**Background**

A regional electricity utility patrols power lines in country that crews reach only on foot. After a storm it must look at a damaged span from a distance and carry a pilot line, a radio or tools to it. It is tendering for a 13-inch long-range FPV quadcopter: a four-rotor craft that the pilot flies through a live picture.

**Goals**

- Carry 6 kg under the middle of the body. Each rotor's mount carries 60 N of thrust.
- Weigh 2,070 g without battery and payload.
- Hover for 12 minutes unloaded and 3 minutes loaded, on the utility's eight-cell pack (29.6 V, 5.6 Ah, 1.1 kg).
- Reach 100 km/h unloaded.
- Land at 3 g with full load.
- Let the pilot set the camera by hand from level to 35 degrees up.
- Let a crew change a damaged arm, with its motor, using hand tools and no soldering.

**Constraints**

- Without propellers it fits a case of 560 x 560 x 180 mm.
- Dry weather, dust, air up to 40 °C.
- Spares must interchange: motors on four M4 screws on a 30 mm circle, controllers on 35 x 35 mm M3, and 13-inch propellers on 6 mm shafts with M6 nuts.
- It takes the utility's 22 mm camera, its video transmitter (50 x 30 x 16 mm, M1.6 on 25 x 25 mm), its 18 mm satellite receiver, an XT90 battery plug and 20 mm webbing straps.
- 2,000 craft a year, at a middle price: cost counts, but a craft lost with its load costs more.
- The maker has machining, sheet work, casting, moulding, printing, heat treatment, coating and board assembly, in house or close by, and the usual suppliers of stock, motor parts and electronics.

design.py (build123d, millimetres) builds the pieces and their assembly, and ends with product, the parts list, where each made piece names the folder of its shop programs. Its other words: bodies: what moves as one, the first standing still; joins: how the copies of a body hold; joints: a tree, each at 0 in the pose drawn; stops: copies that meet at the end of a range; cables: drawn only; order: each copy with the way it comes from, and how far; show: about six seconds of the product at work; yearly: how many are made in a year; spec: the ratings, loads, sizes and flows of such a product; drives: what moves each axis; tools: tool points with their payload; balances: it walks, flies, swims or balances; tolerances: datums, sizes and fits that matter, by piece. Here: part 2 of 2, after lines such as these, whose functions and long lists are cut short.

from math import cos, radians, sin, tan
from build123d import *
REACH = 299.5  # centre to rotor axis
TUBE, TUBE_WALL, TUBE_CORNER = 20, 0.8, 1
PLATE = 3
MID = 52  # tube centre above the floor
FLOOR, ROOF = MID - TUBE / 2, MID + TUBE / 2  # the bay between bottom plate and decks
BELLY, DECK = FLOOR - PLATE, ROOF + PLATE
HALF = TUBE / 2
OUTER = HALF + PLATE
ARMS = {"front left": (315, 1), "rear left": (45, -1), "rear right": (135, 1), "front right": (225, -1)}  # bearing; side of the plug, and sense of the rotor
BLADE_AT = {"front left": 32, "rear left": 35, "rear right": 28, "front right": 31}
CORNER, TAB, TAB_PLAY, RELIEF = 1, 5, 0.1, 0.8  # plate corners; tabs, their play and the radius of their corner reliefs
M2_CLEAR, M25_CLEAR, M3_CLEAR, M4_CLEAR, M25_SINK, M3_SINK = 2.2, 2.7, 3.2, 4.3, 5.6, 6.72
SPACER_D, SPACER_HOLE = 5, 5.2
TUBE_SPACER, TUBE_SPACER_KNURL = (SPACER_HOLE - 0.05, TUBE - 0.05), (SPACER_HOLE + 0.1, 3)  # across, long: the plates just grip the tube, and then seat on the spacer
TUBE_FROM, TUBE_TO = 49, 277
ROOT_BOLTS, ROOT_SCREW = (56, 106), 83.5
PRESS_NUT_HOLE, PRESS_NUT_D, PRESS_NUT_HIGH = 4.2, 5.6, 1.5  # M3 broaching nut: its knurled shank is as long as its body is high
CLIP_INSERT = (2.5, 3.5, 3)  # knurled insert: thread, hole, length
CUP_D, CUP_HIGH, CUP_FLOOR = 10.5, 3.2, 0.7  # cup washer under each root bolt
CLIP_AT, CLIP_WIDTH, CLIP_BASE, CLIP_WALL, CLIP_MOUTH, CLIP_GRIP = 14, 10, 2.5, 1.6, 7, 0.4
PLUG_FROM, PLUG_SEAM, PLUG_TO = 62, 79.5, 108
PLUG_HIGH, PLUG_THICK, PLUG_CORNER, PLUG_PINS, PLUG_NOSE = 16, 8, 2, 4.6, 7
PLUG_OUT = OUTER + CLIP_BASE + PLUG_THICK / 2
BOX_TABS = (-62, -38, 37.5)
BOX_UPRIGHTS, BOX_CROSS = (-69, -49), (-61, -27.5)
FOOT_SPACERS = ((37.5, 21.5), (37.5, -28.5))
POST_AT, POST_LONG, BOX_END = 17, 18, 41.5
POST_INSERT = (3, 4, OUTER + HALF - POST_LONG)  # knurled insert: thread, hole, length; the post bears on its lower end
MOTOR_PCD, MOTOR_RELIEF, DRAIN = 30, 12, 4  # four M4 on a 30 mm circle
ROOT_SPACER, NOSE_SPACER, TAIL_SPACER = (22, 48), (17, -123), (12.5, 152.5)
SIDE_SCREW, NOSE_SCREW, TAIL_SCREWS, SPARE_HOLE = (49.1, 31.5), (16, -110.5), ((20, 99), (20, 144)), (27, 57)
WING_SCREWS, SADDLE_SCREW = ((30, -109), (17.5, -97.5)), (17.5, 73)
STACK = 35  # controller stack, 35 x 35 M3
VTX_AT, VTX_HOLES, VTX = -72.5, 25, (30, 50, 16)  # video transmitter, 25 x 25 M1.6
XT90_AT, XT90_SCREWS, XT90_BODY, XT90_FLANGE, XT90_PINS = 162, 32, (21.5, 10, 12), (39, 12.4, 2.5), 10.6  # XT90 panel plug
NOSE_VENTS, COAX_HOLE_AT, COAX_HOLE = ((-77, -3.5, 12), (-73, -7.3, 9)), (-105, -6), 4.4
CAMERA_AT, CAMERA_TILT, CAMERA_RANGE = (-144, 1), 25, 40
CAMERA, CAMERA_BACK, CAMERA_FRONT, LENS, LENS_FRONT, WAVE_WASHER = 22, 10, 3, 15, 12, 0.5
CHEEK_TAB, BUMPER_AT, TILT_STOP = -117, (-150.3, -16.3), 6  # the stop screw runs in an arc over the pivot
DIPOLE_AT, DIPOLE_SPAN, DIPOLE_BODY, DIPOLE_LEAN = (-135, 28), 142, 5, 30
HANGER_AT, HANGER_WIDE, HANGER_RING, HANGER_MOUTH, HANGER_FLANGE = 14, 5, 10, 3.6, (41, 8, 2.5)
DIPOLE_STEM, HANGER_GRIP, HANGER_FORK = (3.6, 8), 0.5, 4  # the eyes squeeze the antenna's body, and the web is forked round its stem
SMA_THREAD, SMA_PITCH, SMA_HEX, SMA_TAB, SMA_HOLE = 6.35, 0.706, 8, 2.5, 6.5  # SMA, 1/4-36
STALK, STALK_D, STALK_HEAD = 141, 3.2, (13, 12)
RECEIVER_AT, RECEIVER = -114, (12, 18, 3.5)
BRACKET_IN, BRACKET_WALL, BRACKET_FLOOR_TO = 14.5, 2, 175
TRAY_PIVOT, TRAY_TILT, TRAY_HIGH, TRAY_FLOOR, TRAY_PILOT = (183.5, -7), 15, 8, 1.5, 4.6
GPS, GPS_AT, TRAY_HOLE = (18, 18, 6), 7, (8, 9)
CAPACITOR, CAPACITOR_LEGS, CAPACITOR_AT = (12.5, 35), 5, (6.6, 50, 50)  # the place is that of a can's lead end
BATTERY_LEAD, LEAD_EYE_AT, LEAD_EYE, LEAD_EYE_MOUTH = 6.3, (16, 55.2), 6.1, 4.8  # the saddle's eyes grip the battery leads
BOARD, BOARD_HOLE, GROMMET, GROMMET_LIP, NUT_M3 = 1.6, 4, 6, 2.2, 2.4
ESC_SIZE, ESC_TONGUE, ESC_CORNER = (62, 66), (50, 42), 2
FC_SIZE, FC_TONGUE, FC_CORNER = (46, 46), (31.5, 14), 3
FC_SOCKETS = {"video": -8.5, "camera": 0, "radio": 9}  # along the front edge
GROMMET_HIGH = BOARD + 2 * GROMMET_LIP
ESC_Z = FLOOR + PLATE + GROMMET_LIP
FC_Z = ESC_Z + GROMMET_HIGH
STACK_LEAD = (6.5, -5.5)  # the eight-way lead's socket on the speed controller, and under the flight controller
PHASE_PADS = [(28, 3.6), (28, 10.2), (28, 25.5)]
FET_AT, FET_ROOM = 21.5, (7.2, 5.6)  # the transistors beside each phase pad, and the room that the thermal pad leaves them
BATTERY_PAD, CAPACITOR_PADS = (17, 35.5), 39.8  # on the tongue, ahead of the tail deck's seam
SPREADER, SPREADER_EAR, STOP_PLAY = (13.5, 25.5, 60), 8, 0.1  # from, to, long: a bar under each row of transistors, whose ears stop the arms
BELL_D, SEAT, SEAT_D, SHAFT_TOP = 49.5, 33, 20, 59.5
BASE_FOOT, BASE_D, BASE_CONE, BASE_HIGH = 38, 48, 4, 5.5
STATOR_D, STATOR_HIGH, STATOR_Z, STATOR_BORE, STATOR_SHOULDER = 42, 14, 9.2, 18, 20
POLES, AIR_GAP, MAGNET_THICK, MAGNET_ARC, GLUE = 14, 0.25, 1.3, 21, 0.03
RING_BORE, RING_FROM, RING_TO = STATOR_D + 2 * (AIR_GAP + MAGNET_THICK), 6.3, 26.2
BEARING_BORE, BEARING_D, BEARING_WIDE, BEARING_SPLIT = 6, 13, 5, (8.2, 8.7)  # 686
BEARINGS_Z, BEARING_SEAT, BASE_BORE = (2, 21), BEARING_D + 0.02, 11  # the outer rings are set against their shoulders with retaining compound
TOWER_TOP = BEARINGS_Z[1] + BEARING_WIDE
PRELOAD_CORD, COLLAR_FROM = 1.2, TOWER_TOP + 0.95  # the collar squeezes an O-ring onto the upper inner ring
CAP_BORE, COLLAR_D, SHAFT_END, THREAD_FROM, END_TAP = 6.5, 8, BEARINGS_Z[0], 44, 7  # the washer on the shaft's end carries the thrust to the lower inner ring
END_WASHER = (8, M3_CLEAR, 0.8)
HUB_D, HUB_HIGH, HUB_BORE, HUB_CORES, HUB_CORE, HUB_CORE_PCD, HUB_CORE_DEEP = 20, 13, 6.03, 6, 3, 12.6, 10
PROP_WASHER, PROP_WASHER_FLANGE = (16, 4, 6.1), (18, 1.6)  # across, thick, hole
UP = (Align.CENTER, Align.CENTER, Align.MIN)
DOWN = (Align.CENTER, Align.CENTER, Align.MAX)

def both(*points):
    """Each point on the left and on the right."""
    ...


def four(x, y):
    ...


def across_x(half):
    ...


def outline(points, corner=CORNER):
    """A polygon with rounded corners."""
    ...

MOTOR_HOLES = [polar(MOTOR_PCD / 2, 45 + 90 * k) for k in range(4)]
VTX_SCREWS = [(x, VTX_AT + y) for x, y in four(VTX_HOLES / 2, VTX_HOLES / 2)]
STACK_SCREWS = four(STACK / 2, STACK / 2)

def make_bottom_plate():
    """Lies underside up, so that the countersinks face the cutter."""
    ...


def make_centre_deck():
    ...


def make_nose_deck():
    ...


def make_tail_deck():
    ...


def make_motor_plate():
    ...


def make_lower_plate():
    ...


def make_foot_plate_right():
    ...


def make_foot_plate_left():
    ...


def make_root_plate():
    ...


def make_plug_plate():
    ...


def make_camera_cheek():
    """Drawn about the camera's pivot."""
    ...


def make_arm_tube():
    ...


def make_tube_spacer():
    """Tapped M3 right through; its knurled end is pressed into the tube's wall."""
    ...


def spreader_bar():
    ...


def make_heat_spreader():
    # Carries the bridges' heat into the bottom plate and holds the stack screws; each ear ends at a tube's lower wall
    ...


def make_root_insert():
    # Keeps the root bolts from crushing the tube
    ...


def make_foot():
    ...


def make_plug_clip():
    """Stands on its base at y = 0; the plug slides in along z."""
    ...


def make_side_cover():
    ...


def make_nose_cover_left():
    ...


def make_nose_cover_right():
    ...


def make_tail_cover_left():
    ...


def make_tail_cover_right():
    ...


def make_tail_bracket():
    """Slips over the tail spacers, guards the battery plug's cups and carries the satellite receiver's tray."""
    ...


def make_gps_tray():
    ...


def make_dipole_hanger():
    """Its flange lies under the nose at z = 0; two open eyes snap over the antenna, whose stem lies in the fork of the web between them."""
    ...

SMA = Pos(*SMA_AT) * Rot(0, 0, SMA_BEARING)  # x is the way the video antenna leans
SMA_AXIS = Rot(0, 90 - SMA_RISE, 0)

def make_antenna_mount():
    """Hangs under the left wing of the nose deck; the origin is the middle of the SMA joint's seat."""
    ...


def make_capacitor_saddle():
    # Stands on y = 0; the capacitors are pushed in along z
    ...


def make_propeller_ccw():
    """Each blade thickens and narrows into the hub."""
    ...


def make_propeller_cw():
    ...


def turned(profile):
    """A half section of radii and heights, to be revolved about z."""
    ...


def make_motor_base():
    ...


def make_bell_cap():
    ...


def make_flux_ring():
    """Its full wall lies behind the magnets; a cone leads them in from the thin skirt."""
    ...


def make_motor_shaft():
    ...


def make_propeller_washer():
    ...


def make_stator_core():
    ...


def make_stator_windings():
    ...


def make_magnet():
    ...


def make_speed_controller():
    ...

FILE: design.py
def make_flight_controller():
    (x, y), (tip, wide) = (v / 2 for v in FC_SIZE), FC_TONGUE
    with BuildPart() as board:
        with BuildSketch():
            add(outline(across_x([(-x, y), (x, y), (x, wide / 2), (tip, wide / 2)]), FC_CORNER / 2))
            with Locations(*STACK_SCREWS):
                Circle(BOARD_HOLE / 2, mode=Mode.SUBTRACT)
        extrude(amount=BOARD)
    return board.part


# ---- Bought units ----
def make_sleeve(outside, bore, length):
    """Spacers, washers and bearing rings."""
    with BuildPart() as sleeve:
        with BuildSketch():
            Circle(outside / 2)
            Circle(bore / 2, mode=Mode.SUBTRACT)
        extrude(amount=length)
    return sleeve.part


def hex_socket(flats, top, deep):
    with BuildSketch(Plane.XY.offset(top), mode=Mode.PRIVATE) as socket:
        RegularPolygon(flats / 2, 6, major_radius=False)
    extrude(socket.sketch, -deep, mode=Mode.SUBTRACT)


def make_countersunk_screw(length, d=3):
    with BuildPart() as screw:
        revolve(turned([(0, 0), (0, -length), (0.4 * d, -length), (d / 2, 0.1 * d - length), (d / 2, -0.62 * d), (1.12 * d, 0)]).faces(), Axis.Z)
        hex_socket({2.5: 1.5, 3: 2}[d], 0, 1.1)
    return screw.part


def make_button_screw(d, length):
    head, high, key = {2.5: (4.7, 1.4, 1.5), 3: (5.7, 1.65, 2), 4: (7.6, 2.2, 2.5)}[d]
    with BuildPart() as screw:
        with BuildSketch(Plane.XZ):
            with BuildLine():
                Polyline((0.22 * head, high), (0, high), (0, -length), (0.38 * d, -length), (d / 2, 0.12 * d - length), (d / 2, 0), (head / 2, 0), (head / 2, 0.15 * high))
                RadiusArc((head / 2, 0.15 * high), (0.22 * head, high), -0.55 * head)
            make_face()
        revolve(axis=Axis.Z)
        hex_socket(key, high, 0.62 * high)
    return screw.part


def make_cap_screw(d, length):
    head, key = {1.6: (3, 1.5), 2: (3.8, 1.5), 4: (7, 3)}[d]
    with BuildPart() as screw:
        Cylinder(d / 2, length, align=DOWN)
        Cylinder(head / 2, d, align=UP)
        hex_socket(key, d, 0.5 * d)
    return screw.part


def make_tapping_screw(d, length):
    head, high = 1.9 * d, 0.83 * d
    with BuildPart() as screw:
        revolve(turned([(0, -length), (0.1 * d, -length), (d / 2, 0.8 * d - length), (d / 2, 0), (head / 2, 0), (head / 2, 0.58 * high), (0.34 * head, high), (0, high)]).faces(), Axis.Z)
        with Locations((0, 0, high)):
            Box(0.55 * head, 0.25 * d, high, mode=Mode.SUBTRACT)
            Box(0.25 * d, 0.55 * head, high, mode=Mode.SUBTRACT)
    return screw.part


def make_nut(d, flats, high, collar=0, flange=0):
    """A hexagon nut; with the collar of a nylon insert, or with a flange."""
    with BuildPart() as nut:
        with BuildSketch():
            RegularPolygon(flats / 2, 6, major_radius=False)
        extrude(amount=high)
        if collar:
            with Locations((0, 0, high)):
                Cone(0.47 * flats, 0.4 * flats, collar, align=UP)
        if flange:
            revolve(turned([(0, 0), (flange / 2, 0), (flange / 2, 0.8), (0.48 * flats, 1.5), (0, 1.5)]).faces(), Axis.Z)
        Cylinder(d / 2, high + collar, align=UP, mode=Mode.SUBTRACT)
    return nut.part


def make_press_nut():
    with BuildPart() as nut:
        Cylinder(PRESS_NUT_D / 2, PRESS_NUT_HIGH, align=UP)
        Cylinder(PRESS_NUT_HOLE / 2, PRESS_NUT_HIGH, align=DOWN)
        Hole(1.5)
    return nut.part


def make_thread_insert(d, outside, length):
    with BuildPart() as insert:
        Cylinder(outside / 2, length, align=DOWN)
        Hole(d / 2)
    return insert.part


def make_cup_washer():
    with BuildPart() as washer:
        revolve(turned([(2.1, 0), (CUP_D / 2, 0), (CUP_D / 2, CUP_FLOOR), (4.1, CUP_HIGH), (3.6, CUP_HIGH), (3.6, CUP_FLOOR), (2.1, CUP_FLOOR)]).faces(), Axis.Z)
    return washer.part


def make_o_ring():
    with BuildPart() as ring:
        Torus((BEARING_BORE + PRELOAD_CORD) / 2, PRELOAD_CORD / 2)
    return ring.part


def make_grommet():
    with BuildPart() as grommet:
        revolve(turned([(1.55, 0), (GROMMET / 2, 0), (GROMMET / 2, GROMMET_LIP), (BOARD_HOLE / 2, GROMMET_LIP), (BOARD_HOLE / 2, GROMMET_LIP + BOARD), (GROMMET / 2, GROMMET_LIP + BOARD),
                        (GROMMET / 2, GROMMET_HIGH), (1.55, GROMMET_HIGH)]).faces(), Axis.Z)
    return grommet.part


def make_thermal_pad():
    """As squeezed between a heat spreader and the speed controller's ground copper; it is notched for the grommets and the transistors."""
    (_, row_end), (_, single) = PHASE_PADS[1:]
    with BuildPart() as pad:
        with BuildSketch():
            add(spreader_bar())
            with Locations(*[(SPREADER[0], y) for x, y in STACK_SCREWS if x > 0]):
                SlotCenterToCenter(STACK - 2 * SPREADER[0], GROMMET + 0.3, mode=Mode.SUBTRACT)
            with Locations((FET_AT - FET_ROOM[0] / 2, 0)), GridLocations(0, row_end + single, 1, 3):
                RectangleRounded(2 * FET_ROOM[0], 2 * row_end + FET_ROOM[1], CORNER, align=(Align.MIN, Align.CENTER), mode=Mode.SUBTRACT)
        extrude(amount=GROMMET_LIP)
    return pad.part


def make_arm_connector(socket):
    """One half of an MR60 pair, along x from the seam: the socket's keyed nose enters the plug's shroud."""
    long = PLUG_FROM - PLUG_SEAM if socket else PLUG_TO - PLUG_SEAM
    with BuildPart() as half:
        with BuildSketch(Plane.YZ):
            RectangleRounded(PLUG_THICK, PLUG_HIGH, PLUG_CORNER)
        extrude(amount=long)
        chamfer(half.faces().sort_by(Axis.X)[0 if socket else -1].edges(), 0.8)
        with BuildSketch(Plane.YZ):
            add(outline([(-2.8, -6.8), (2.8, -6.8), (2.8, 5.3), (1.3, 6.8), (-1.3, 6.8), (-2.8, 5.3)], 0))
        extrude(amount=PLUG_NOSE, mode=Mode.ADD if socket else Mode.SUBTRACT)
    return half.part


def make_battery_plug():
    wide, long, deep = XT90_BODY
    with BuildPart() as plug:
        with BuildSketch():
            RectangleRounded(*XT90_FLANGE[:2], 3)
        extrude(amount=XT90_FLANGE[2])
        with BuildSketch():
            RectangleRounded(wide, long, 1.2)
        extrude(amount=-deep)
        with BuildSketch(Plane.XY.offset(XT90_FLANGE[2])):
            add(outline(across_x([(-9.7, 4), (7.2, 4), (9.7, 1.5)]), 0.5))
        extrude(amount=-deep, mode=Mode.SUBTRACT)
        with Locations(*[(x, 0, -deep - 7) for x, _ in both((XT90_PINS / 2, 0))]):
            Cylinder(2.25, deep + 7, align=UP)
        with Locations(*[(x, 0, XT90_FLANGE[2]) for x, _ in both((XT90_SCREWS / 2, 0))]):
            Hole(M25_CLEAR / 2, XT90_FLANGE[2])
    return plug.part


def make_capacitor():
    with BuildPart() as can:
        Cylinder(CAPACITOR[0] / 2, CAPACITOR[1])
        fillet(can.edges().filter_by(GeomType.CIRCLE), 0.8)
    return can.part


def make_video_transmitter():
    with BuildPart() as unit:
        with BuildSketch():
            RectangleRounded(*VTX[:2], 2)
        extrude(amount=VTX[2])
        with Locations((0, 0, VTX[2])), GridLocations(3.5, 0, 7, 1):
            Box(2, VTX[1], 10, mode=Mode.SUBTRACT)  # between the fins
        with Locations(*four(VTX_HOLES / 2, VTX_HOLES / 2)):
            Cylinder(0.8, 4.5, align=UP, mode=Mode.SUBTRACT)
    return unit.part


def make_module(size, patch):
    """A receiver: its board, with a shield or patch antenna on top."""
    with BuildPart() as unit:
        with BuildSketch():
            RectangleRounded(*size[:2], 1)
        extrude(amount=size[2] - patch)
        with BuildSketch(Plane.XY.offset(size[2] - patch)):
            RectangleRounded(size[0] - 3, size[1] - 3, 1)
        extrude(amount=patch)
    return unit.part


def make_camera():
    """Looks along z; its pivot is the x axis."""
    with BuildPart() as camera:
        with BuildSketch(Plane.XY.offset(-CAMERA_BACK)):
            RectangleRounded(CAMERA, CAMERA, 2.5)
        extrude(amount=CAMERA_BACK + CAMERA_FRONT)
        chamfer(camera.edges().group_by(Axis.Z)[-1], 1)
        revolve(turned([(0, 0), (LENS / 2 - 1, 0), (LENS / 2 - 1, 7), (LENS / 2, 7), (LENS / 2, LENS_FRONT - 0.7), (LENS / 2 - 0.7, LENS_FRONT), (5, LENS_FRONT), (4, LENS_FRONT - 1),
                        (2, LENS_FRONT - 0.3), (0, LENS_FRONT - 0.1)]).faces(), Axis.Z)
        with Locations(*[Pos(x, y, 0) * Rot(0, 90, 0) for x, y in both((CAMERA / 2, 0), (CAMERA / 2, TILT_STOP))]):
            Cylinder(1, 8, mode=Mode.SUBTRACT)
    return camera.part


def make_radio_antenna():
    """A T dipole along x; its stem points up z."""
    with BuildPart() as dipole:
        with Locations(Rot(0, 90, 0)):
            Cylinder(DIPOLE_BODY / 2, 2 * HANGER_AT + HANGER_WIDE + 2)
            Cylinder(0.8, DIPOLE_SPAN - 2)
        with Locations(*[Pos(x, 0, 0) * Rot(0, 90, 0) for x, _ in both((DIPOLE_SPAN / 2 - 6.5, 0))]):
            Cylinder(1.7, 13)
        Cylinder(DIPOLE_STEM[0] / 2, DIPOLE_STEM[1], align=UP)
    return dipole.part


def make_sma_jack():
    with BuildPart() as jack:
        with BuildSketch(Plane.XY.offset(-SMA_TAB)):
            RegularPolygon(SMA_HEX / 2, 6, major_radius=False, rotation=30)
        extrude(amount=-1.6)
        with Locations((0, 0, -SMA_TAB)):
            Cylinder(SMA_THREAD / 2, SMA_TAB + 7, align=UP)
            Cylinder(1.7, 6, align=DOWN)
    return jack.part


def make_video_antenna_nut():
    with BuildPart() as nut:
        with BuildSketch(Plane.XY.offset(2.2)):
            RegularPolygon(SMA_HEX / 2, 6, major_radius=False)
        extrude(amount=7)
        Cylinder(SMA_THREAD / 2, 7, align=UP, mode=Mode.SUBTRACT)
    return nut.part


def make_video_antenna():
    (d, high), r = STALK_HEAD, STALK_D / 2
    with BuildPart() as antenna:
        revolve(turned([(0, 9.2), (3, 9.2), (3, 17), (r, 21), (r, STALK - high), (d / 2 - 0.7, STALK - high), (d / 2, STALK - high + 0.7), (d / 2 - 0.5, STALK - 0.7), (d / 2 - 1.2, STALK),
                        (0, STALK)]).faces(), Axis.Z)
    return antenna.part


# ---- Places ----
FLIP = Rot(180, 0, 0)
ARM = [Rot(0, 0, angle) * Pos(0, 0, MID) for angle, _ in ARMS.values()]
HAND = [side for _, side in ARMS.values()]
BOX = [arm * Pos(REACH, 0, 0) for arm in ARM]
MOTOR = [box * Pos(0, 0, OUTER) for box in BOX]
ROTOR = [motor * Rot(0, 0, BLADE_AT[name] - ARMS[name][0]) for name, motor in zip(ARMS, MOTOR)]
CAMERA_PLACE = Pos(0, CAMERA_AT[0], MID + CAMERA_AT[1]) * Rot(90 - CAMERA_TILT, 0, 0)
DIPOLE_PLACE = Pos(0, *DIPOLE_AT) * Rot(-DIPOLE_LEAN, 0, 0)
TRAY_PLACE = Pos(0, TRAY_PIVOT[0], MID + TRAY_PIVOT[1]) * Rot(TRAY_TILT, 0, 0) * Pos(0, 0, -TRAY_HIGH / 2)
BODY_SPACERS = four(*ROOT_SPACER) + both(NOSE_SPACER, TAIL_SPACER)
COVER_SCREWS = four(*SIDE_SCREW) + both(NOSE_SCREW, *TAIL_SCREWS)
CROSS_SPACERS = [(x, 0) for x in BOX_CROSS] + list(FOOT_SPACERS)
MAGNETS = [Rot(0, 0, 360 * k / POLES - MAGNET_ARC / 2) for k in range(POLES)]


def facing(side, x, out, z=0):
    """A place beside an arm whose z points away from it."""
    return Pos(x, side * out, z) * Rot(-90 * side, 0, 0)


def sideways(side, out, y, z):
    """A place beside the body whose z points away from it."""
    return Pos(side * out, y, z) * Rot(0, 90 * side, 0)


if __name__ == "__main__":
    bottom_plate, centre_deck, nose_deck, tail_deck = make_bottom_plate(), make_centre_deck(), make_nose_deck(), make_tail_deck()
    tube, insert, root_plate, plug_plate, clip = make_arm_tube(), make_root_insert(), make_root_plate(), make_plug_plate(), make_plug_clip()
    motor_plate, lower_plate, foot_left, foot_right, foot = make_motor_plate(), make_lower_plate(), make_foot_plate_left(), make_foot_plate_right(), make_foot()
    base, cap, flux_ring, shaft, prop_washer = make_motor_base(), make_bell_cap(), make_flux_ring(), make_motor_shaft(), make_propeller_washer()
    core, windings, magnet, o_ring = make_stator_core(), make_stator_windings(), make_magnet(), make_o_ring()
    outer_ring, inner_ring = make_sleeve(BEARING_D, BEARING_SPLIT[1], BEARING_WIDE), make_sleeve(BEARING_SPLIT[0], BEARING_BORE, BEARING_WIDE)
    ccw, cw, side_cover, cheek, grommet = make_propeller_ccw(), make_propeller_cw(), make_side_cover(), make_camera_cheek(), make_grommet()
    spacer, tube_spacer, post = make_sleeve(SPACER_D, 3, TUBE), make_tube_spacer(), make_sleeve(SPACER_D, M3_CLEAR, POST_LONG)

    spreader, thermal_pad, capacitor = make_heat_spreader(), make_thermal_pad(), make_capacitor()
    end_washer, bolt_washer, camera_washer = make_sleeve(*END_WASHER), make_cup_washer(), make_sleeve(5, M2_CLEAR, WAVE_WASHER)
    frame_screw, post_screw, root_screw = (make_countersunk_screw(length) for length in (8, 25, 28))
    root_bolt, motor_screw, end_screw, deck_screw = make_cap_screw(4, 32), make_button_screw(4, 8), make_button_screw(3, 6), make_button_screw(3, 10)
    stack_screw, small_screw = make_button_screw(3, 22), make_button_screw(2.5, 8)
    cover_screw, tray_screw, saddle_screw = make_tapping_screw(2, 8), make_tapping_screw(2, 6), make_tapping_screw(2.9, 9.5)
    camera_screw, vtx_screw, press_nut = make_cap_screw(2, 6), make_cap_screw(1.6, 6), make_press_nut()
    prop_nut, root_nut, lock_nut, plug_nut = make_nut(6, 10, 5.2, 1.8), make_nut(4, 7, 4.6, flange=10), make_nut(3, 5.5, NUT_M3, 1.6), make_nut(2.5, 5, 2)
    socket, plug = make_arm_connector(True), make_arm_connector(False)
    post_insert, clip_insert, clip_screw = make_thread_insert(*POST_INSERT), make_thread_insert(*CLIP_INSERT), make_countersunk_screw(5, 2.5)
    sides = (1, -1)
    assembly = Compound(children=[
        Pos(0, 0, FLOOR) * Rot(0, 180, 0) * bottom_plate,  # Bottom plate-1
        Pos(0, 0, ROOF) * centre_deck,  # Centre deck-1
        Pos(0, 0, ROOF) * nose_deck,  # Nose deck-1
        Pos(0, 0, ROOF) * tail_deck,  # Tail deck-1
        *[arm * Pos(TUBE_FROM, 0, 0) * Rot(90 - 90 * hand, 0, 0) * tube for arm, hand in zip(ARM, HAND)],  # Arm tube
        *[arm * Pos(ROOT_SCREW, 0, 0) * insert for arm in ARM],  # Root insert
        *[arm * facing(-hand, ROOT_SCREW, HALF) * root_plate for arm, hand in zip(ARM, HAND)],  # Root plate
        *[arm * facing(hand, ROOT_SCREW, HALF) * plug_plate for arm, hand in zip(ARM, HAND)],  # Plug plate
        *[arm * facing(-hand, ROOT_SCREW, OUTER) * press_nut for arm, hand in zip(ARM, HAND)],  # Press nut
        *[arm * facing(hand, ROOT_SCREW, OUTER) * root_screw for arm, hand in zip(ARM, HAND)],  # Root screw
        *[arm * Pos(r, 0, OUTER) * bolt_washer for arm in ARM for r in ROOT_BOLTS],  # Root washer
        *[arm * Pos(r, 0, OUTER + CUP_FLOOR) * root_bolt for arm in ARM for r in ROOT_BOLTS],  # Root bolt
        *[arm * Pos(r, 0, -OUTER) * FLIP * root_nut for arm in ARM for r in ROOT_BOLTS],  # Root nut
        *[arm * facing(hand, ROOT_SCREW + s * CLIP_AT, OUTER) * Rot(0, 0, 90) * Rot(90, 0, 0) * clip for arm, hand in zip(ARM, HAND) for s in sides],  # Plug clip
        *[arm * facing(hand, ROOT_SCREW + s * CLIP_AT, OUTER + CLIP_BASE) * clip_screw for arm, hand in zip(ARM, HAND) for s in sides],  # Clip screw
        *[arm * Pos(PLUG_SEAM, hand * PLUG_OUT, 0) * socket for arm, hand in zip(ARM, HAND)],  # Arm socket
        *[arm * Pos(PLUG_SEAM, hand * PLUG_OUT, 0) * plug for arm, hand in zip(ARM, HAND)],  # Arm plug
        *[box * Pos(0, 0, HALF) * motor_plate for box in BOX],  # Motor plate
        *[box * Pos(0, s * POST_AT, OUTER) * post_insert for box in BOX for s in sides],  # Post insert
        *[arm * facing(hand, ROOT_SCREW + s * CLIP_AT, OUTER) * clip_insert for arm, hand in zip(ARM, HAND) for s in sides],  # Clip insert
        *[box * Pos(0, 0, -HALF) * FLIP * lower_plate for box in BOX],  # Lower plate
        *[box * facing(1, 0, HALF) * foot_left for box in BOX],  # Foot plate left
        *[box * facing(-1, 0, HALF) * foot_right for box in BOX],  # Foot plate right
        *[box * Rot(90, 0, 0) * foot for box in BOX],  # Foot
        *[box * Pos(x, 0, TUBE_SPACER[1] / 2) * FLIP * tube_spacer for box in BOX for x in BOX_UPRIGHTS],  # Tube spacer
        *[box * facing(-1, x, -TUBE_SPACER[1] / 2) * tube_spacer for box in BOX for x in BOX_CROSS],  # Tube spacer
        *[box * facing(1, x, -HALF, z) * spacer for box in BOX for x, z in FOOT_SPACERS],  # Spacer
        *[Pos(x, y, FLOOR) * spacer for x, y in BODY_SPACERS],  # Spacer
        *[box * turn * Pos(x, 0, OUTER) * frame_screw for box in BOX for turn in (Rot(), FLIP) for x in BOX_UPRIGHTS],  # Frame screw
        *[box * facing(s, x, OUTER, z) * frame_screw for box in BOX for s in sides for x, z in CROSS_SPACERS],  # Frame screw
        *[Pos(x, y, BELLY) * FLIP * frame_screw for x, y in four(*ROOT_SPACER)],  # Frame screw
        *[Pos(x, y, DECK) * frame_screw for x, y in four(*ROOT_SPACER)],  # Frame screw
        *[box * Pos(0, s * POST_AT, -HALF) * post for box in BOX for s in sides],  # Post
        *[box * Pos(0, s * POST_AT, -OUTER) * FLIP * post_screw for box in BOX for s in sides],  # Post screw
        *[motor * base for motor in MOTOR],  # Motor base
        *[motor * Pos(x, y, -PLATE) * FLIP * motor_screw for motor in MOTOR for x, y in MOTOR_HOLES],  # Motor screw
        *[motor * core for motor in MOTOR],  # Stator core
        *[motor * windings for motor in MOTOR],  # Stator windings
        *[motor * Pos(0, 0, z) * outer_ring for motor in MOTOR for z in BEARINGS_Z],  # Bearing outer ring
        *[rotor * Pos(0, 0, z) * inner_ring for rotor in ROTOR for z in BEARINGS_Z],  # Bearing inner ring
        *[rotor * shaft for rotor in ROTOR],  # Motor shaft
        *[rotor * cap for rotor in ROTOR],  # Bell cap
        *[rotor * flux_ring for rotor in ROTOR],  # Flux ring
        *[rotor * turn * magnet for rotor in ROTOR for turn in MAGNETS[::2]],  # Magnet
        *[rotor * turn * magnet for rotor in ROTOR for turn in MAGNETS[1::2]],  # Reverse magnet
        *[rotor * Pos(0, 0, (TOWER_TOP + COLLAR_FROM) / 2) * o_ring for rotor in ROTOR],  # Preload ring
        *[rotor * Pos(0, 0, SHAFT_END - END_WASHER[2]) * end_washer for rotor in ROTOR],  # Shaft washer
        *[rotor * Pos(0, 0, SHAFT_END - END_WASHER[2]) * FLIP * end_screw for rotor in ROTOR],  # Shaft screw
        *[rotor * Pos(0, 0, SEAT) * ccw for rotor, hand in zip(ROTOR, HAND) if hand > 0],  # Propeller CCW
        *[rotor * Pos(0, 0, SEAT) * cw for rotor, hand in zip(ROTOR, HAND) if hand < 0],  # Propeller CW
        *[rotor * Pos(0, 0, SEAT + HUB_HIGH) * prop_washer for rotor in ROTOR],  # Propeller washer
        *[rotor * Pos(0, 0, SEAT + HUB_HIGH + PROP_WASHER[1]) * prop_nut for rotor in ROTOR],  # Propeller nut
        *[Pos(0, 0, FLOOR) * Rot(0, 0, turn) * side_cover for turn in (0, 180)],  # Side cover
        Pos(0, 0, FLOOR) * make_nose_cover_left(),  # Nose cover left-1
        Pos(0, 0, FLOOR) * make_nose_cover_right(),  # Nose cover right-1
        Pos(0, 0, FLOOR) * make_tail_cover_left(),  # Tail cover left-1
        Pos(0, 0, FLOOR) * make_tail_cover_right(),  # Tail cover right-1
        *[Pos(x, y, BELLY) * FLIP * cover_screw for x, y in COVER_SCREWS],  # Cover screw
        *[Pos(x, y, DECK) * cover_screw for x, y in COVER_SCREWS],  # Cover screw
        *[Pos(x, y, DECK) * deck_screw for x, y in both(NOSE_SPACER, TAIL_SPACER)],  # Deck screw
        *[Pos(x, y, BELLY) * FLIP * deck_screw for x, y in both(TAIL_SPACER)],  # Deck screw
        *[Pos(x, y, BELLY) * FLIP * stack_screw for x, y in STACK_SCREWS],  # Stack screw
        *[Pos(0, 0, FLOOR) * Rot(0, 0, turn) * spreader for turn in (0, 180)],  # Heat spreader
        *[Pos(0, 0, FLOOR + PLATE) * Rot(0, 0, turn) * thermal_pad for turn in (0, 180)],  # Thermal pad
        *[Pos(x, y, z - GROMMET_LIP) * grommet for z in (ESC_Z, FC_Z) for x, y in STACK_SCREWS],  # Grommet
        Pos(0, 0, ESC_Z) * make_speed_controller(),  # Speed controller-1
        Pos(0, 0, FC_Z) * make_flight_controller(),  # Flight controller-1
        *[Pos(x, y, FC_Z + BOARD + GROMMET_LIP) * lock_nut for x, y in STACK_SCREWS],  # Stack lock nut
        Pos(0, SADDLE_SCREW[1], FLOOR) * Rot(90, 0, 0) * make_capacitor_saddle(),  # Capacitor saddle-1
        *[Pos(s * CAPACITOR_AT[0], CAPACITOR_AT[1] + CAPACITOR[1] / 2, CAPACITOR_AT[2]) * Rot(90, 0, 0) * capacitor for s in sides],  # Capacitor
        *[Pos(x, y, BELLY) * FLIP * saddle_screw for x, y in both(SADDLE_SCREW)],  # Saddle screw
        Pos(0, VTX_AT, FLOOR) * make_video_transmitter(),  # Video transmitter-1
        *[Pos(x, y, BELLY) * FLIP * vtx_screw for x, y in VTX_SCREWS],  # Transmitter screw
        Pos(0, RECEIVER_AT, FLOOR) * make_module(RECEIVER, 1.5),  # Radio receiver-1
        *[Plane((x, CAMERA_AT[0], MID + CAMERA_AT[1]), (0, 1, 0), (1, 0, 0)).location * cheek for x in (CAMERA / 2, -CAMERA / 2 - PLATE)],  # Camera cheek
        CAMERA_PLACE * make_camera(),  # Camera-1
        *[sideways(s, CAMERA / 2 + PLATE, CAMERA_AT[0], MID + CAMERA_AT[1]) * camera_washer for s in sides],  # Camera washer
        *[sideways(s, CAMERA / 2 + PLATE + WAVE_WASHER, CAMERA_AT[0], MID + CAMERA_AT[1]) * camera_screw for s in sides],  # Camera screw
        *[CAMERA_PLACE * sideways(s, CAMERA / 2 + PLATE, TILT_STOP, 0) * camera_screw for s in sides],  # Camera screw
        sideways(1, -CAMERA / 2, BUMPER_AT[0], MID + BUMPER_AT[1]) * make_sleeve(4.5, 2.5, CAMERA),  # Bumper bar-1
        *[sideways(s, CAMERA / 2 + PLATE, BUMPER_AT[0], MID + BUMPER_AT[1]) * small_screw for s in sides],  # Small screw
        Pos(0, NOSE_SPACER[1], BELLY) * make_dipole_hanger(),  # Dipole hanger-1
        *[Pos(x, y, BELLY - HANGER_FLANGE[2]) * FLIP * deck_screw for x, y in both(NOSE_SPACER)],  # Hanger screw
        DIPOLE_PLACE * make_radio_antenna(),  # Radio antenna-1
        SMA * make_antenna_mount(),  # Antenna mount-1
        *[Pos(x, y, DECK) * cover_screw for x, y in WING_SCREWS],  # Cover screw
        SMA * SMA_AXIS * make_sma_jack(),  # SMA jack-1
        SMA * SMA_AXIS * make_nut(SMA_THREAD, SMA_HEX, 1.6),  # SMA nut-1
        SMA * SMA_AXIS * make_video_antenna_nut(),  # Video antenna nut-1
        SMA * SMA_AXIS * make_video_antenna(),  # Video antenna-1
        Pos(0, XT90_AT, DECK) * make_battery_plug(),  # Battery plug-1
        *[Pos(x, y, DECK + XT90_FLANGE[2]) * small_screw for x, y in both((XT90_SCREWS / 2, XT90_AT))],  # Small screw
        *[Pos(x, y, ROOF) * FLIP * plug_nut for x, y in both((XT90_SCREWS / 2, XT90_AT))],  # Plug nut
        Pos(0, 0, MID) * make_tail_bracket(),  # Tail bracket-1
        TRAY_PLACE * make_gps_tray(),  # GPS tray-1
        TRAY_PLACE * Pos(0, GPS_AT, TRAY_FLOOR) * make_module(GPS, 3),  # GPS receiver-1
        *[sideways(s, BRACKET_IN + BRACKET_WALL, TRAY_PIVOT[0], MID + TRAY_PIVOT[1]) * tray_screw for s in sides],  # Tray screw
    ])

# ---- The product ----
CARBON, DARK_ALLOY, SOFT, BLACK_STEEL, STAINLESS = "#3c3d3f plastic", "#3c3d3f anodised", "#38393b plastic", "blackened steel", "stainless steel"
Z_UP, Z_DOWN = [0, 0, 1], [0, 0, -1]


def spot(place, x=0, y=0, z=0):
    return [round(v, 2) for v in (place * Pos(x, y, z)).position]


def way(place, x, y, z):
    return [round(v, 4) for v in ((place * Pos(x, y, z)).position - place.position).normalized()]


def copies(name, first, count=1):
    return [f"{name}-{first + k}" for k in range(count)]


def of_arm(name, k, each=1):
    """The copies of a piece that belong to arm k."""
    return copies(name, k * each + 1, each)


def thread(d, pitch, start, end, male=False):
    return {"male": male, "d": d, "pitch": pitch, "from": list(start), "to": list(end)}


def made(name, material, finish, **more):
    return {name: {"folder": name.lower().replace(" ", "_"), "material": material, "finish": finish, **more}}


def bought(name, material, finish, grams, **more):
    return {"bought": name, "material": material, "finish": finish, "grams": grams, **more}


def put(names, side=None, travel=30, **more):
    return {"put": [names] if isinstance(names, str) else names, **({"from": side, "travel": travel} if side else {}), **more}


def wire(d, colour, *points):
    return {"d": d, "finish": f"{colour} rubber", "through": [p if isinstance(p[0], str) else ["frame", list(p)] for p in points]}


pieces = {}
for name in ("Bottom plate", "Centre deck", "Arm tube", "Motor plate"):
    pieces |= made(name, "aluminium 7075-T6", DARK_ALLOY)
for name in ("Nose deck", "Tail deck", "Root plate", "Plug plate", "Lower plate", "Foot plate left", "Foot plate right", "Camera cheek"):
    pieces |= made(name, "phenolic laminate", CARBON)
pieces |= made("Tube spacer", "aluminium 6061-T6", "aluminium", threads=[thread(3, 0.5, (0, 0, 0), (0, 0, TUBE_SPACER[1]))])
pieces |= made("Heat spreader", "aluminium 6061-T6", "aluminium", threads=[thread(3, 0.5, (x, y, 0), (x, y, PLATE)) for x, y in STACK_SCREWS if x > 0])
for name in ("Foot", "Plug clip", "Side cover", "Nose cover left", "Nose cover right", "Tail cover left", "Tail cover right", "Tail bracket", "GPS tray", "Dipole hanger", "Antenna mount",
             "Capacitor saddle"):
    pieces |= made(name, "TPU", SOFT)
pieces |= made("Root insert", "PA6-GF30", "black plastic") | made("Propeller CCW", "PA6-GF30", "#626467 plastic") | made("Propeller CW", "PA6-GF30", "#626467 plastic")
pieces |= made("Motor base", "aluminium 7075-T6", "black anodised", threads=[thread(4, 0.7, (x, y, 0), (x, y, BASE_HIGH)) for x, y in MOTOR_HOLES])
pieces |= made("Bell cap", "aluminium 7075-T6", "black anodised") | made("Propeller washer", "aluminium 6061-T6", "black anodised")
pieces |= made("Flux ring", "structural steel S355", "#2b2c30 paint")
pieces |= made("Motor shaft", "stainless steel 420", STAINLESS,
               threads=[thread(6, 1, (0, 0, THREAD_FROM), (0, 0, SHAFT_TOP), True), thread(3, 0.5, (0, 0, SHAFT_END), (0, 0, SHAFT_END + END_TAP))])
pieces |= made("Speed controller", "FR4", "black plastic") | made("Flight controller", "FR4", "black plastic")
for name, size, finish in (("Frame screw", "ISO10642 M3x8", STAINLESS), ("Clip screw", "ISO10642 M2.5x5", STAINLESS), ("Post screw", "ISO10642 M3x25", STAINLESS),
                           ("Root screw", "ISO10642 M3x28", STAINLESS), ("Root bolt", "ISO4762 M4x32", STAINLESS),
                           ("Motor screw", "ISO7380 M4x8", STAINLESS), ("Shaft screw", "ISO7380 M3x6", STAINLESS), ("Deck screw", "ISO7380 M3x10", STAINLESS),
                           ("Hanger screw", "ISO7380 M3x10", STAINLESS), ("Stack screw", "ISO7380 M3x22", STAINLESS), ("Small screw", "ISO7380 M2.5x8", STAINLESS),
                           ("Cover screw", "TAPPING 2x8", STAINLESS), ("Tray screw", "TAPPING 2x6", STAINLESS), ("Saddle screw", "TAPPING 2.9x9.5", STAINLESS),
                           ("Camera screw", "ISO4762 M2x6", STAINLESS), ("Transmitter screw", "ISO4762 M1.6x6", STAINLESS),
                           ("Propeller nut", "ISO7040 M6", "zinc steel"),
                           ("Stack lock nut", "ISO10511 M3", STAINLESS), ("Plug nut", "ISO4032 M2.5", STAINLESS), ("Preload ring", f"ORING {BEARING_BORE}x{PRELOAD_CORD}", "black rubber"),
                           ("Bearing outer ring", "BEARING 686", "steel"), ("Bearing inner ring", "BEARING 686", "steel")):
    pieces[name] = {"bought": size, "finish": finish}
STATOR_UNIT = "wound stator 4214 for a brushless outrunner motor, 12 slots, 400 KV, 33.6 V, 55 A"
MAGNET_UNIT = f"neodymium arc magnet N52H, {RING_BORE - 2 * GLUE:g} x {STATOR_D + 2 * AIR_GAP:g} x {STATOR_HIGH}, {MAGNET_ARC} degrees, magnetised radially"
STALK_UNIT = "video antenna 5.8 GHz, circular polarised, SMA, 140 mm"
pieces |= {
    "Root nut": bought("flange nut M4, smooth, class 8, zinc plated", "steel, class 8", "zinc steel", 1.46, threads=[thread(4, 0.7, (0, 0, 0), (0, 0, 4.6))]),
    "Press nut": bought("broaching nut M3 for laminates, knurled shank, for a 4.2 hole", "steel", BLACK_STEEL, 0.3, threads=[thread(3, 0.5, (0, 0, PRESS_NUT_HIGH), (0, 0, -PRESS_NUT_HIGH))]),
    "Post insert": bought("knurled press-in insert M3 x 5 for light metals, for a 4 hole", "stainless steel", "nickel", 0.25, threads=[thread(3, 0.5, (0, 0, 0), (0, 0, -POST_INSERT[2]))]),
    "Clip insert": bought("knurled press-in insert M2.5 x 3 for thermosets, for a 3.5 hole", "brass", "nickel", 0.13, threads=[thread(2.5, 0.45, (0, 0, 0), (0, 0, -CLIP_INSERT[2]))]),
    "Root washer": bought("aluminium cup washer for an M4 cap screw", "aluminium", "black anodised", 0.35),
    "Spacer": bought("aluminium round spacer M3 x 20, threaded, outside 5", "aluminium", "dark grey anodised", 0.75, threads=[thread(3, 0.5, (0, 0, 0), (0, 0, TUBE))]),
    "Post": bought("aluminium round spacer M3 x 18, plain, outside 5", "aluminium", "dark grey anodised", 0.56),
    "Bumper bar": bought("aluminium round spacer M2.5 x 22, threaded, outside 4.5", "aluminium", "dark grey anodised", 0.7, threads=[thread(2.5, 0.45, (0, 0, 0), (0, 0, CAMERA))]),
    "Camera washer": bought("light wave spring washer 2.2 x 5, 25 N at 0.5 high", "spring steel", BLACK_STEEL, 0.03),
    "Shaft washer": bought("brass washer 3.2 x 8 x 0.8", "brass", "brass", 0.3),
    "Grommet": bought("silicone damping grommet M3 for a 4 mm hole, 1.6 mm board", "silicone", "red rubber", 0.12),
    "Stator core": bought(STATOR_UNIT, "silicon steel", "#2f5d3a paint", 74),
    "Stator windings": bought(STATOR_UNIT, "enamelled copper", "copper", 48),
    "Magnet": bought(f"{MAGNET_UNIT}, north pole inside", "neodymium", "nickel", 1.07),
    "Reverse magnet": bought(f"{MAGNET_UNIT}, south pole inside", "neodymium", "nickel", 1.07),
    "Arm socket": bought("MR60 connector socket, 3 poles, 60 A", "nylon and gilt brass", "#303133 plastic", 4.5),
    "Arm plug": bought("MR60 connector plug, 3 poles, 60 A", "nylon and gilt brass", "#303133 plastic", 5.5),
    "Battery plug": bought("XT90E-M panel battery connector, 2 poles, 90 A", "nylon and gilt brass", "#303133 plastic", 12),
    "Capacitor": bought("hybrid polymer capacitor 680 uF 63 V, 8 mOhm, 10 A ripple, 12.5 x 35", "aluminium", "black plastic", 6.5),
    "Thermal pad": bought("thermal gap pad, insulating, 6 W/mK, 2.5 thick, die-cut 12 x 60", "silicone", "grey rubber", 2.3),
    "Video transmitter": bought("video transmitter 5.8 GHz 2.5 W, 7 to 34 V, 9 W, with heat sink and MMCX socket", "aluminium", "black anodised", 32,
                                threads=[thread(1.6, 0.35, (x, y, 0), (x, y, 4.5)) for x, y in four(VTX_HOLES / 2, VTX_HOLES / 2)]),
    "Radio receiver": bought("radio receiver module 868/915 MHz, 5 V 0.1 A", "FR4", "black plastic", 1.5),
    "GPS receiver": bought("GPS receiver module 18 x 18 with patch antenna, 5 V 0.05 A", "FR4 and ceramic", "#77787a plastic", 5),
    "Camera": bought("FPV camera 22 x 22, 1200 TVL, 2.5 mm lens, 5 V 0.15 A", "ABS and glass", "#2c2d2f plastic", 10,
                     threads=[thread(2, 0.4, (s * CAMERA / 2, y, 0), (s * (CAMERA / 2 - 4), y, 0)) for s in (1, -1) for y in (0, TILT_STOP)]),
    "Radio antenna": bought("T dipole antenna 868/915 MHz with U.FL lead", "TPU and copper", "#2c2d2f plastic", 3.5),
    "SMA jack": bought("SMA bulkhead jack on an MMCX pigtail", "brass", "gold", 3, threads=[thread(SMA_THREAD, SMA_PITCH, (0, 0, -SMA_TAB), (0, 0, 7), True)]),
    "SMA nut": bought("SMA panel nut 1/4-36", "brass", "gold", 0.3, threads=[thread(SMA_THREAD, SMA_PITCH, (0, 0, 0), (0, 0, 1.6))]),
    "Video antenna nut": bought(STALK_UNIT, "brass", "gold", 2, threads=[thread(SMA_THREAD, SMA_PITCH, (0, 0, 2.2), (0, 0, 7))]),
    "Video antenna": bought(STALK_UNIT, "PC and copper", "#2c2d2f plastic", 7),
}

# Every screw and plain nut in a metal thread is set with thread lock. Each finished bell is balanced to G6.3 with putty, and each propeller by sanding its heavy blade.
bodies, joints, drives, joins, order = {"frame": [], "camera": ["Camera-1", *copies("Camera screw", 1, 4)]}, [], [], [], []
propellers = [f"Propeller {'CCW' if hand > 0 else 'CW'}-{k // 2 + 1}" for k, hand in enumerate(HAND)]
for k, (name, arm, hand) in enumerate(zip(ARMS, ARM, HAND)):
    one = lambda piece: f"{piece}-{k + 1}"
    out, inward, left, right = way(arm, 1, 0, 0), way(arm, -1, 0, 0), way(arm, 0, 1, 0), way(arm, 0, -1, 0)
    magnets, outer, inner = of_arm("Magnet", k, POLES // 2) + of_arm("Reverse magnet", k, POLES // 2), of_arm("Bearing outer ring", k, 2), of_arm("Bearing inner ring", k, 2)
    upright_screws, cross_screws = of_arm("Frame screw", k, 4), copies("Frame screw", 17 + 8 * k, 8)
    uprights, cross = of_arm("Tube spacer", k, 2), copies("Tube spacer", 9 + 2 * k, 2)
    post_inserts, clip_inserts = of_arm("Post insert", k, 2), of_arm("Clip insert", k, 2)
    bodies[f"{name} rotor"] = [*map(one, ("Bell cap", "Motor shaft", "Flux ring", "Preload ring", "Shaft washer", "Shaft screw", "Propeller washer", "Propeller nut")), propellers[k], *magnets, *inner]
    joints.append({"name": f"{name} rotor", "type": "hinge", "on": "frame", "moves": f"{name} rotor", "at": spot(MOTOR[k]), "axis": [0, 0, hand]})
    drives.append({"joint": f"{name} rotor", "by": [one("Stator core"), one("Flux ring")], "rated": 0.6, "peak": 1.2, "speed": 64000})  # 0.024 N m/A at 25 and 50 A; 10,700 rpm at 29.6 V
    joins += [[one("Motor shaft"), one("Bell cap"), "press"], [one("Flux ring"), one("Bell cap"), "press"], [one("Stator core"), one("Motor base"), "glue"],
              [one("Shaft screw"), one("Motor shaft"), "glue"],  # thread lock
              *[[m, one(seat), "glue"] for m in magnets for seat in ("Flux ring", "Bell cap")], *[[ring, one("Motor base"), "glue"] for ring in outer],
              [one("Root insert"), one("Arm tube"), "glue"], *[[spacer, one("Arm tube"), "press"] for spacer in uprights + cross],
              *[[insert, one("Motor plate"), "press"] for insert in post_inserts], *[[insert, one("Plug plate"), "press"] for insert in clip_inserts],
              [one("Press nut"), one("Root plate"), "press"], [one("Arm plug"), of_arm("Plug clip", k, 2)[0], "clamp"], [one("Arm socket"), of_arm("Plug clip", k, 2)[1], "clamp"]]
    order += [
        {"group": f"{name} bell", "steps": [put(one("Bell cap")), put(one("Motor shaft"), Z_DOWN, 40), put(one("Flux ring"), Z_DOWN), put(magnets, Z_DOWN),
                                              put(one("Preload ring"), Z_DOWN)]},
        {"group": f"{name} motor plate", "steps": [put(one("Motor plate")), put(post_inserts, Z_UP, 5)]},
        {"group": f"{name} plug plate", "steps": [put(one("Plug plate")), put(clip_inserts, way(arm, 0, hand, 0), 5)]},
        {"group": f"{name} motor", "steps": [
            put(one("Motor base")), put([outer[0], inner[0]], Z_DOWN, 10), put([outer[1], inner[1]], Z_UP, 10), put([one("Stator core"), one("Stator windings")], Z_UP), put(f"@{name} bell", Z_UP, 35),
            put(one("Shaft washer"), Z_DOWN, 10), put(one("Shaft screw"), Z_DOWN, 12), put(f"@{name} motor plate", Z_DOWN, 10),
            put(of_arm("Motor screw", k, 4), Z_DOWN, 12)]},
        {"group": f"{name} foot", "steps": [put(one("Foot")), put(of_arm("Spacer", k, 2), left, 25)]},
        # The motor's leads are drawn through the tube on a cord before the spacers cross it; their plug is soldered on when the arm is finished, at the bench.
        {"group": f"{name} arm", "steps": [
            put(one("Arm tube")), put(one("Root insert"), inward, 70), put(uprights, Z_UP, 25), put(cross, left, 25), put(f"@{name} motor", Z_UP, 15),
            put(upright_screws[:2], Z_UP, 12), put(one("Lower plate"), Z_DOWN, 10), put(upright_screws[2:], Z_DOWN, 12), put(f"@{name} foot", out), put(one("Foot plate left"), left, 20),
            put(cross_screws[:4], left, 12), put(one("Foot plate right"), right, 20), put(cross_screws[4:], right, 12), put(of_arm("Post", k, 2)[0], left, 15),
            put(of_arm("Post", k, 2)[1], right, 15), put(of_arm("Post screw", k, 2), Z_DOWN)]},
        {"group": f"{name} root plate", "steps": [put(one("Root plate")), put(one("Press nut"), way(arm, 0, -hand, 0), 5)]},
    ]
joints.append({"name": "camera tilt", "type": "hinge", "on": "frame", "moves": "camera", "at": spot(CAMERA_PLACE), "axis": [-1, 0, 0], "range": [-CAMERA_TILT, CAMERA_RANGE - CAMERA_TILT],
               "holds_by": ["Camera-1", "Camera cheek-1"]})
joins += [[can, "Capacitor saddle-1", "press"] for can in copies("Capacitor", 1, 2)] + [["Radio antenna-1", "Dipole hanger-1", "snap"]]
joins += [[f"Thermal pad-{k}", f"Heat spreader-{k}", "glue"] for k in (1, 2)]  # by their own tacky face
joins += [["Radio receiver-1", "Bottom plate-1", "glue"], ["GPS receiver-1", "GPS tray-1", "glue"]]  # double-sided insulating tape
X_LEFT, X_RIGHT, ANTENNA = [1, 0, 0], [-1, 0, 0], way(SMA * SMA_AXIS, 0, 0, 1)
order += [
    {"group": "speed controller", "steps": [put("Speed controller-1"), put(copies("Grommet", 1, 4), Z_UP, 8)]},
    {"group": "flight controller", "steps": [put("Flight controller-1"), put(copies("Grommet", 5, 4), Z_UP, 8)]},
    {"group": "capacitor", "steps": [put("Capacitor saddle-1"), put(copies("Capacitor", 1, 2), [0, -1, 0], 45)]},
    {"group": "camera cage", "steps": [
        put("Bumper bar-1"), put("Camera cheek-1", X_LEFT, 10), put("Small screw-1", X_LEFT, 12), put("Camera cheek-2", X_RIGHT, 10), put("Small screw-2", X_RIGHT, 12), put("Camera-1", Z_UP, 40),
        put("Camera washer-1", X_LEFT, 5), put(["Camera screw-1", "Camera screw-3"], X_LEFT, 10), put("Camera washer-2", X_RIGHT, 5), put(["Camera screw-2", "Camera screw-4"], X_RIGHT, 10)]},
    {"group": "tail bracket", "steps": [put("GPS tray-1"), put("GPS receiver-1", way(TRAY_PLACE, 0, 0, 1), 10), put("Tail bracket-1", [0, -1, 0]), put("Tray screw-1", X_LEFT, 10), put("Tray screw-2", X_RIGHT, 10)]},
    {"group": "tail deck", "steps": [put("Tail deck-1"), put("Battery plug-1", Z_UP, 25), put(copies("Small screw", 3, 2), Z_UP, 12), put(copies("Plug nut", 1, 2), Z_DOWN, 6)]},
    {"group": "antenna mount", "steps": [put("Antenna mount-1"), put("SMA jack-1", [-v for v in ANTENNA], 15), put("SMA nut-1", ANTENNA, 10)]},
    put("Bottom plate-1"), put(copies("Spacer", 9, 8), Z_UP, 10), put(copies("Frame screw", 49, 4) + copies("Deck screw", 5, 2), Z_DOWN, 12),
    put("Dipole hanger-1", Z_DOWN, 15), put(copies("Hanger screw", 1, 2), Z_DOWN, 15),
    put(copies("Heat spreader", 1, 2), Z_UP, 10), put(copies("Stack screw", 1, 4), Z_DOWN), put(copies("Thermal pad", 1, 2), Z_UP, 20),
    put("Video transmitter-1", Z_UP), put(copies("Transmitter screw", 1, 4), Z_DOWN, 10), put("Radio receiver-1", Z_UP), put("Radio antenna-1", Z_DOWN, 20), put("@tail bracket", Z_UP),
    put(["Side cover-1", "Side cover-2", "Nose cover left-1", "Nose cover right-1", "Tail cover left-1", "Tail cover right-1"], Z_UP), put(copies("Cover screw", 1, 10), Z_DOWN, 12),
    # The speed controller comes from the bench with both capacitors and the four arm sockets soldered on; the sockets' leads go down through the side covers' slits.
    put(["@speed controller", "@capacitor"], Z_UP, 25), put(copies("Saddle screw", 1, 2), Z_DOWN, 12), put("@flight controller", Z_UP, 20), put(copies("Stack lock nut", 1, 4), Z_UP, 10),
    # Every signal lead and the video pigtail are plugged in while the bay is open.
    put("@camera cage", Z_UP, 45), put("@antenna mount", Z_UP, 15), *[put(f"@{name} arm", Z_UP, 60) for name in ARMS],
    # The battery plug comes with its leads; they are soldered to the speed controller's tongue from above, before the centre deck covers it.
    put("Nose deck-1", Z_UP), put("@tail deck", Z_UP), put(copies("Frame screw", 53, 4) + copies("Deck screw", 1, 4) + copies("Cover screw", 15, 8), Z_UP, 12),
    put("Centre deck-1", Z_UP, 10), put(copies("Root washer", 1, 8), Z_UP, 5), put(copies("Root bolt", 1, 8), Z_UP, 40), put(copies("Root nut", 1, 8), Z_DOWN, 12),
    put(copies("Cover screw", 11, 4), Z_UP, 12),
]
for k, (name, arm, hand) in enumerate(zip(ARMS, ARM, HAND)):
    plug_side, out = way(arm, 0, hand, 0), way(arm, 1, 0, 0)
    (outer_clip, inner_clip), (outer_screw, inner_screw) = of_arm("Plug clip", k, 2), of_arm("Clip screw", k, 2)
    order += [put(f"@{name} root plate", way(arm, 0, -hand, 0), 8), put(f"@{name} plug plate", plug_side, 8), put(f"Root screw-{k + 1}", plug_side, 32),
              put(inner_clip, plug_side, 8), put(inner_screw, plug_side, 16), put(f"Arm socket-{k + 1}", out, 13),
              put(outer_clip, plug_side, 8), put(outer_screw, plug_side, 16), put(f"Arm plug-{k + 1}", out, 24)]
order += [put(["Video antenna nut-1", "Video antenna-1"], ANTENNA, 10), put(propellers, Z_UP), put(copies("Propeller washer", 1, 4), Z_UP, 20), put(copies("Propeller nut", 1, 4), Z_UP, 15)]

# Battery rail: eight cells, 29.6 V (33.6 V full), 19 A at hover and about 70 A with the payload; XT90 and two 8 AWG leads to the speed controller, two capacitors across its input.
# A 0.125 mOhm shunt in the return tells the current to all five processors: they hold it to the plug's 90 A, allow 200 A for two seconds, and shut the bridges above 240 A.
# Each motor: one of the controller's four bridges, 50 A peak, by three 16 AWG leads and an MR60 pair. It has no brake and no encoder: the bridge brakes it and reads its back-EMF.
# Each bridge also reads the rail and a thermistor at its transistors: it gives its motor 29.6 V at most, less at low speed, and cuts back from 110 C.
# The eight-way lead takes the battery rail (0.5 A, behind a 1.5 A fuse) and the current signal to the flight controller, and brings back the four throttle signals.
# 12 V, 1 A from the flight controller: video transmitter (0.8 A), on the only five-way plug. 5 V, 1 A: camera, radio receiver and satellite receiver, each on a keyed lead. 3.3 V, 0.3 A: processor and sensors.
# The battery is the user's and has no fuse, since a blown one would drop the craft: a suppressor diode takes the spikes, and the pilot sees volts, amperes and the charge used.
# Stop: the radio's disarm switch or the failsafe shuts all bridges; the battery plug is the hard disconnect.
PHASE, SIGNAL, PIN_PITCH = 2.8, 0.8, 1  # signal leads end in keyed JST SH plugs that lie inside their sockets, red on pin 1
ESC_TOP, FC_TOP, FC_FRONT = ESC_Z + BOARD, FC_Z + BOARD, 0.5 - FC_SIZE[1] / 2
MOTOR_LEADS = [[(-16.6, 12.3, 19.6), (-19.7, 13.5, 12.2), (-20.9, 9.8, 5.6), (-19.6, 4.4, 1), (-24.4, -2.3, -5), (-42, -4.4, -4.4)],  # from the base's notch into a corner of the tube
               [(-14.6, 14.6, 19.6), (-17, 14.9, 11.7), (-17.9, 10.5, 5.9), (-16.4, 1.5, 1.2), (-22.4, -6.1, -5.4), (-42, -6.8, -6.8)],
               [(-12.3, 16.6, 19.6), (-14.7, 17.1, 11.8), (-15.3, 12.9, 6.4), (-14.7, 1, 5.3), (-22, -6.2, 7.3), (-42, -5.8, 5.8)]]
SOCKET_LEADS = [[(50.4, 22.4, 47.6), (43.3, 21.3, 47.9), (35.3, 23.9, 51.4), (27.7, 20.2, 54.5), (24.9, 11.3, 52.8)],
                [(49.4, 24.2, 50.7), (43.7, 24.3, 50.9), (35.9, 25.3, 56.4), (30.5, 20.7, 59.1), (28, 13.7, 56.3)],
                [(50.6, 23.9, 54.5), (43.4, 23.1, 56.1), (38.3, 26.3, 59.9), (32.2, 29.6, 59.1), (28.2, 28.3, 53.9)]]
cables = []
for arm, box, hand in zip(ARM, BOX, HAND):
    at = lambda r, t, z, *heading: ["frame", spot(arm, r, t, z), way(arm, *heading)]
    sx, sy = (1 if v > 0 else -1 for v in spot(arm, 1)[:2])
    for level, (*bend, (x, t, z)) in zip((0, -1, 1), MOTOR_LEADS):
        cables.append(wire(PHASE, "black", *[spot(box, *p) for p in bend], at(REACH + x, t, z, -1, 0, 0), at(226, t, z, -1, 0, 0), at(160, 2 * hand, 3 * level, -1, 0, 0),
                           at(134, 2 * hand, 3 * level, -1, 0, 0), at(121, 10.5 * hand, 3 * level, -0.45, hand, 0), at(PLUG_TO, PLUG_OUT * hand, PLUG_PINS * level, -1, 0, 0)))
    for level, pad, bend in zip((-1, 0, 1), PHASE_PADS, SOCKET_LEADS):
        cables.append(wire(PHASE, "black", at(PLUG_FROM, PLUG_OUT * hand, PLUG_PINS * level, -1, 0, 0), *[(sx * x, sy * y, z) for x, y, z in (*bend, (*pad, ESC_TOP + PHASE / 2))]))
for s, colour in ((1, "red"), (-1, "black")):
    run = [(XT90_PINS / 2 - 0.5, XT90_AT - 2.2, 49), (XT90_PINS / 2 - 0.6, 148, 49), (8, 126, 47.5), (13, 100, 52), *[(LEAD_EYE_AT[0], y, LEAD_EYE_AT[1]) for y in (80, SADDLE_SCREW[1], 66)],
           (14.3, 50, 55.7), (BATTERY_PAD[0] - 1, BATTERY_PAD[1], ESC_TOP + BATTERY_LEAD / 2)]
    cables.append(wire(BATTERY_LEAD, colour, *[(s * x, y, z) for x, y, z in run]))
    for x in (side * CAPACITOR_AT[0] + s * CAPACITOR_LEGS / 2 for side in (1, -1)):  # the capacitors' sleeved legs
        cables.append(wire(1.2, colour, (x, *CAPACITOR_AT[1:]), (x, 44, CAPACITOR_AT[2]), (x, CAPACITOR_PADS, ESC_TOP + 0.6)))
for k, colour in enumerate(("red", "black", "white", "yellow")):  # satellite receiver; its leads stay under the straps' way
    x = PIN_PITCH * (1.5 - k)
    cables.append(wire(SIGNAL, colour, spot(TRAY_PLACE, x, 5.5, TRAY_FLOOR - 0.5), (x, 184, 39.8), (x, 176, 38.4), (x, 164, 37.9), (x, 160.2, 38.3), (x, 158.2, 40.6), (x, 156.5, 43.1), (x, 152, 43.9),
                       (x, 110, 52), (x, 85, 57.6), (x, 55, 57.6), (x, 32, FC_TOP + 1.5), (x, -FC_FRONT, FC_TOP + 1.5)))
for k, colour in enumerate(("red", "black", "yellow")):  # camera
    x = PIN_PITCH * (k - 1)
    cables.append(wire(SIGNAL, colour, ["camera", spot(CAMERA_PLACE, x - 5, 4, -CAMERA_BACK), way(CAMERA_PLACE, 0, 0, -1)], (x - 6, -122, 52), (x - 3, -102, 59.8), (x, -75, 60), (x, -48, 60), (x, -32, 56.4),
                       (x + FC_SOCKETS["camera"], FC_FRONT, FC_TOP + 1.5)))
for k, colour in enumerate(("red", "black", "yellow", "black", "white")):  # video transmitter
    video = PIN_PITCH * (k - 2) + FC_SOCKETS["video"]
    cables.append(wire(SIGNAL, colour, (video, VTX_AT + VTX[1] / 2, 50), (video, -39, 54), (video, -30, 56.2), (video, FC_FRONT, FC_TOP + 1.5)))
for k, colour in enumerate(("red", "black", "yellow", "white")):  # radio receiver
    x = PIN_PITCH * (k - 1.5)
    radio = x + FC_SOCKETS["radio"]
    cables.append(wire(SIGNAL, colour, (x + 1, RECEIVER_AT + 3, FLOOR + RECEIVER[2] + 0.5), (x + 3, -105, 53), (x + 6.5, -97, 60), (radio, -75, 60.2), (radio, -48, 60), (radio, -32, 56.4),
                       (radio, FC_FRONT, FC_TOP + 1.5)))
cables += [
    wire(1.1, "grey", spot(DIPOLE_PLACE, 0, 0, 8), (0, -128.3, 40.5), (0, -125.5, 44.8), (0, RECEIVER_AT - 6, FLOOR + RECEIVER[2] + 0.6)),  # radio antenna
    wire(1.4, "black", spot(SMA * SMA_AXIS, 0, 0, -SMA_TAB - 6), (21.8, -104.4, 47.5), (17.2, -105.3, MID + COAX_HOLE_AT[1]), (10, -106.5, 46.6), (0, -107, 47.5), (-6, -103.5, 48),
         (-7, VTX_AT - VTX[1] / 2, 48)),  # pigtail
    wire(SIGNAL, "black", (STACK_LEAD[0], 0.5 - ESC_SIZE[1] / 2, ESC_TOP + 1.5), (STACK_LEAD[0], -37, ESC_TOP + 1.5), (sum(STACK_LEAD) / 2, -43, 51), (STACK_LEAD[1], -37, FC_Z - 1.5),
         (STACK_LEAD[1], FC_FRONT, FC_Z - 1.5)),  # eight-way flat lead
]

rotors = [f"{name} rotor" for name in ARMS]
product = {
    "name": "13-inch long-range FPV quadcopter",
    "yearly": 2000,
    "pieces": pieces, "bodies": bodies, "joins": joins, "joints": joints, "drives": drives, "cables": cables, "order": order,
    "stops": [{"joint": "camera tilt", "at": at, "between": ["Camera screw-3", "Camera cheek-1"]} for at in (-CAMERA_TILT, CAMERA_RANGE - CAMERA_TILT)],
    "tolerances": {"Tube spacer": {"datums": [[2, 0, 0]], "features": [{"at": [2, 0, TUBE_SPACER[1]], "place": 0.02}]},  # these two sizes set how far the box's plates are bent
                   "Arm tube": {"datums": [[REACH + BOX_TABS[1] - TUBE_FROM, 0, -HALF], [REACH + BOX_TABS[1] - TUBE_FROM, -HALF, 0]],
                                "features": [{"at": [REACH + BOX_TABS[1] - TUBE_FROM, *face], "place": 0.08} for face in ((0, HALF), (HALF, 0))]}},
    "balances": True,
    "tools": [{"on": "Bottom plate-1", "at": [0, 0, BELLY], "payload_kg": 6}],
    "show": [{"move": {"camera tilt": -CAMERA_TILT}, "seconds": 0.8},
             {"move": {"camera tilt": CAMERA_RANGE - CAMERA_TILT, **{r: 360 for r in rotors}}, "seconds": 1.4},
             {"move": {"camera tilt": 0, **{r: 3600 for r in rotors}}, "seconds": 4, "steady": True}],
    "spec": {"grams": 2070, "volts": 29.6,
             "mates": [["Motor plate-1", f"PCD {MOTOR_PCD}"], ["Bottom plate-1", f"holes {STACK}"]],
             "loads": [{"on": "Motor base-1", "newtons": 60, "way": Z_UP, "at": spot(MOTOR[0])}]},  # one rotor's full thrust
}
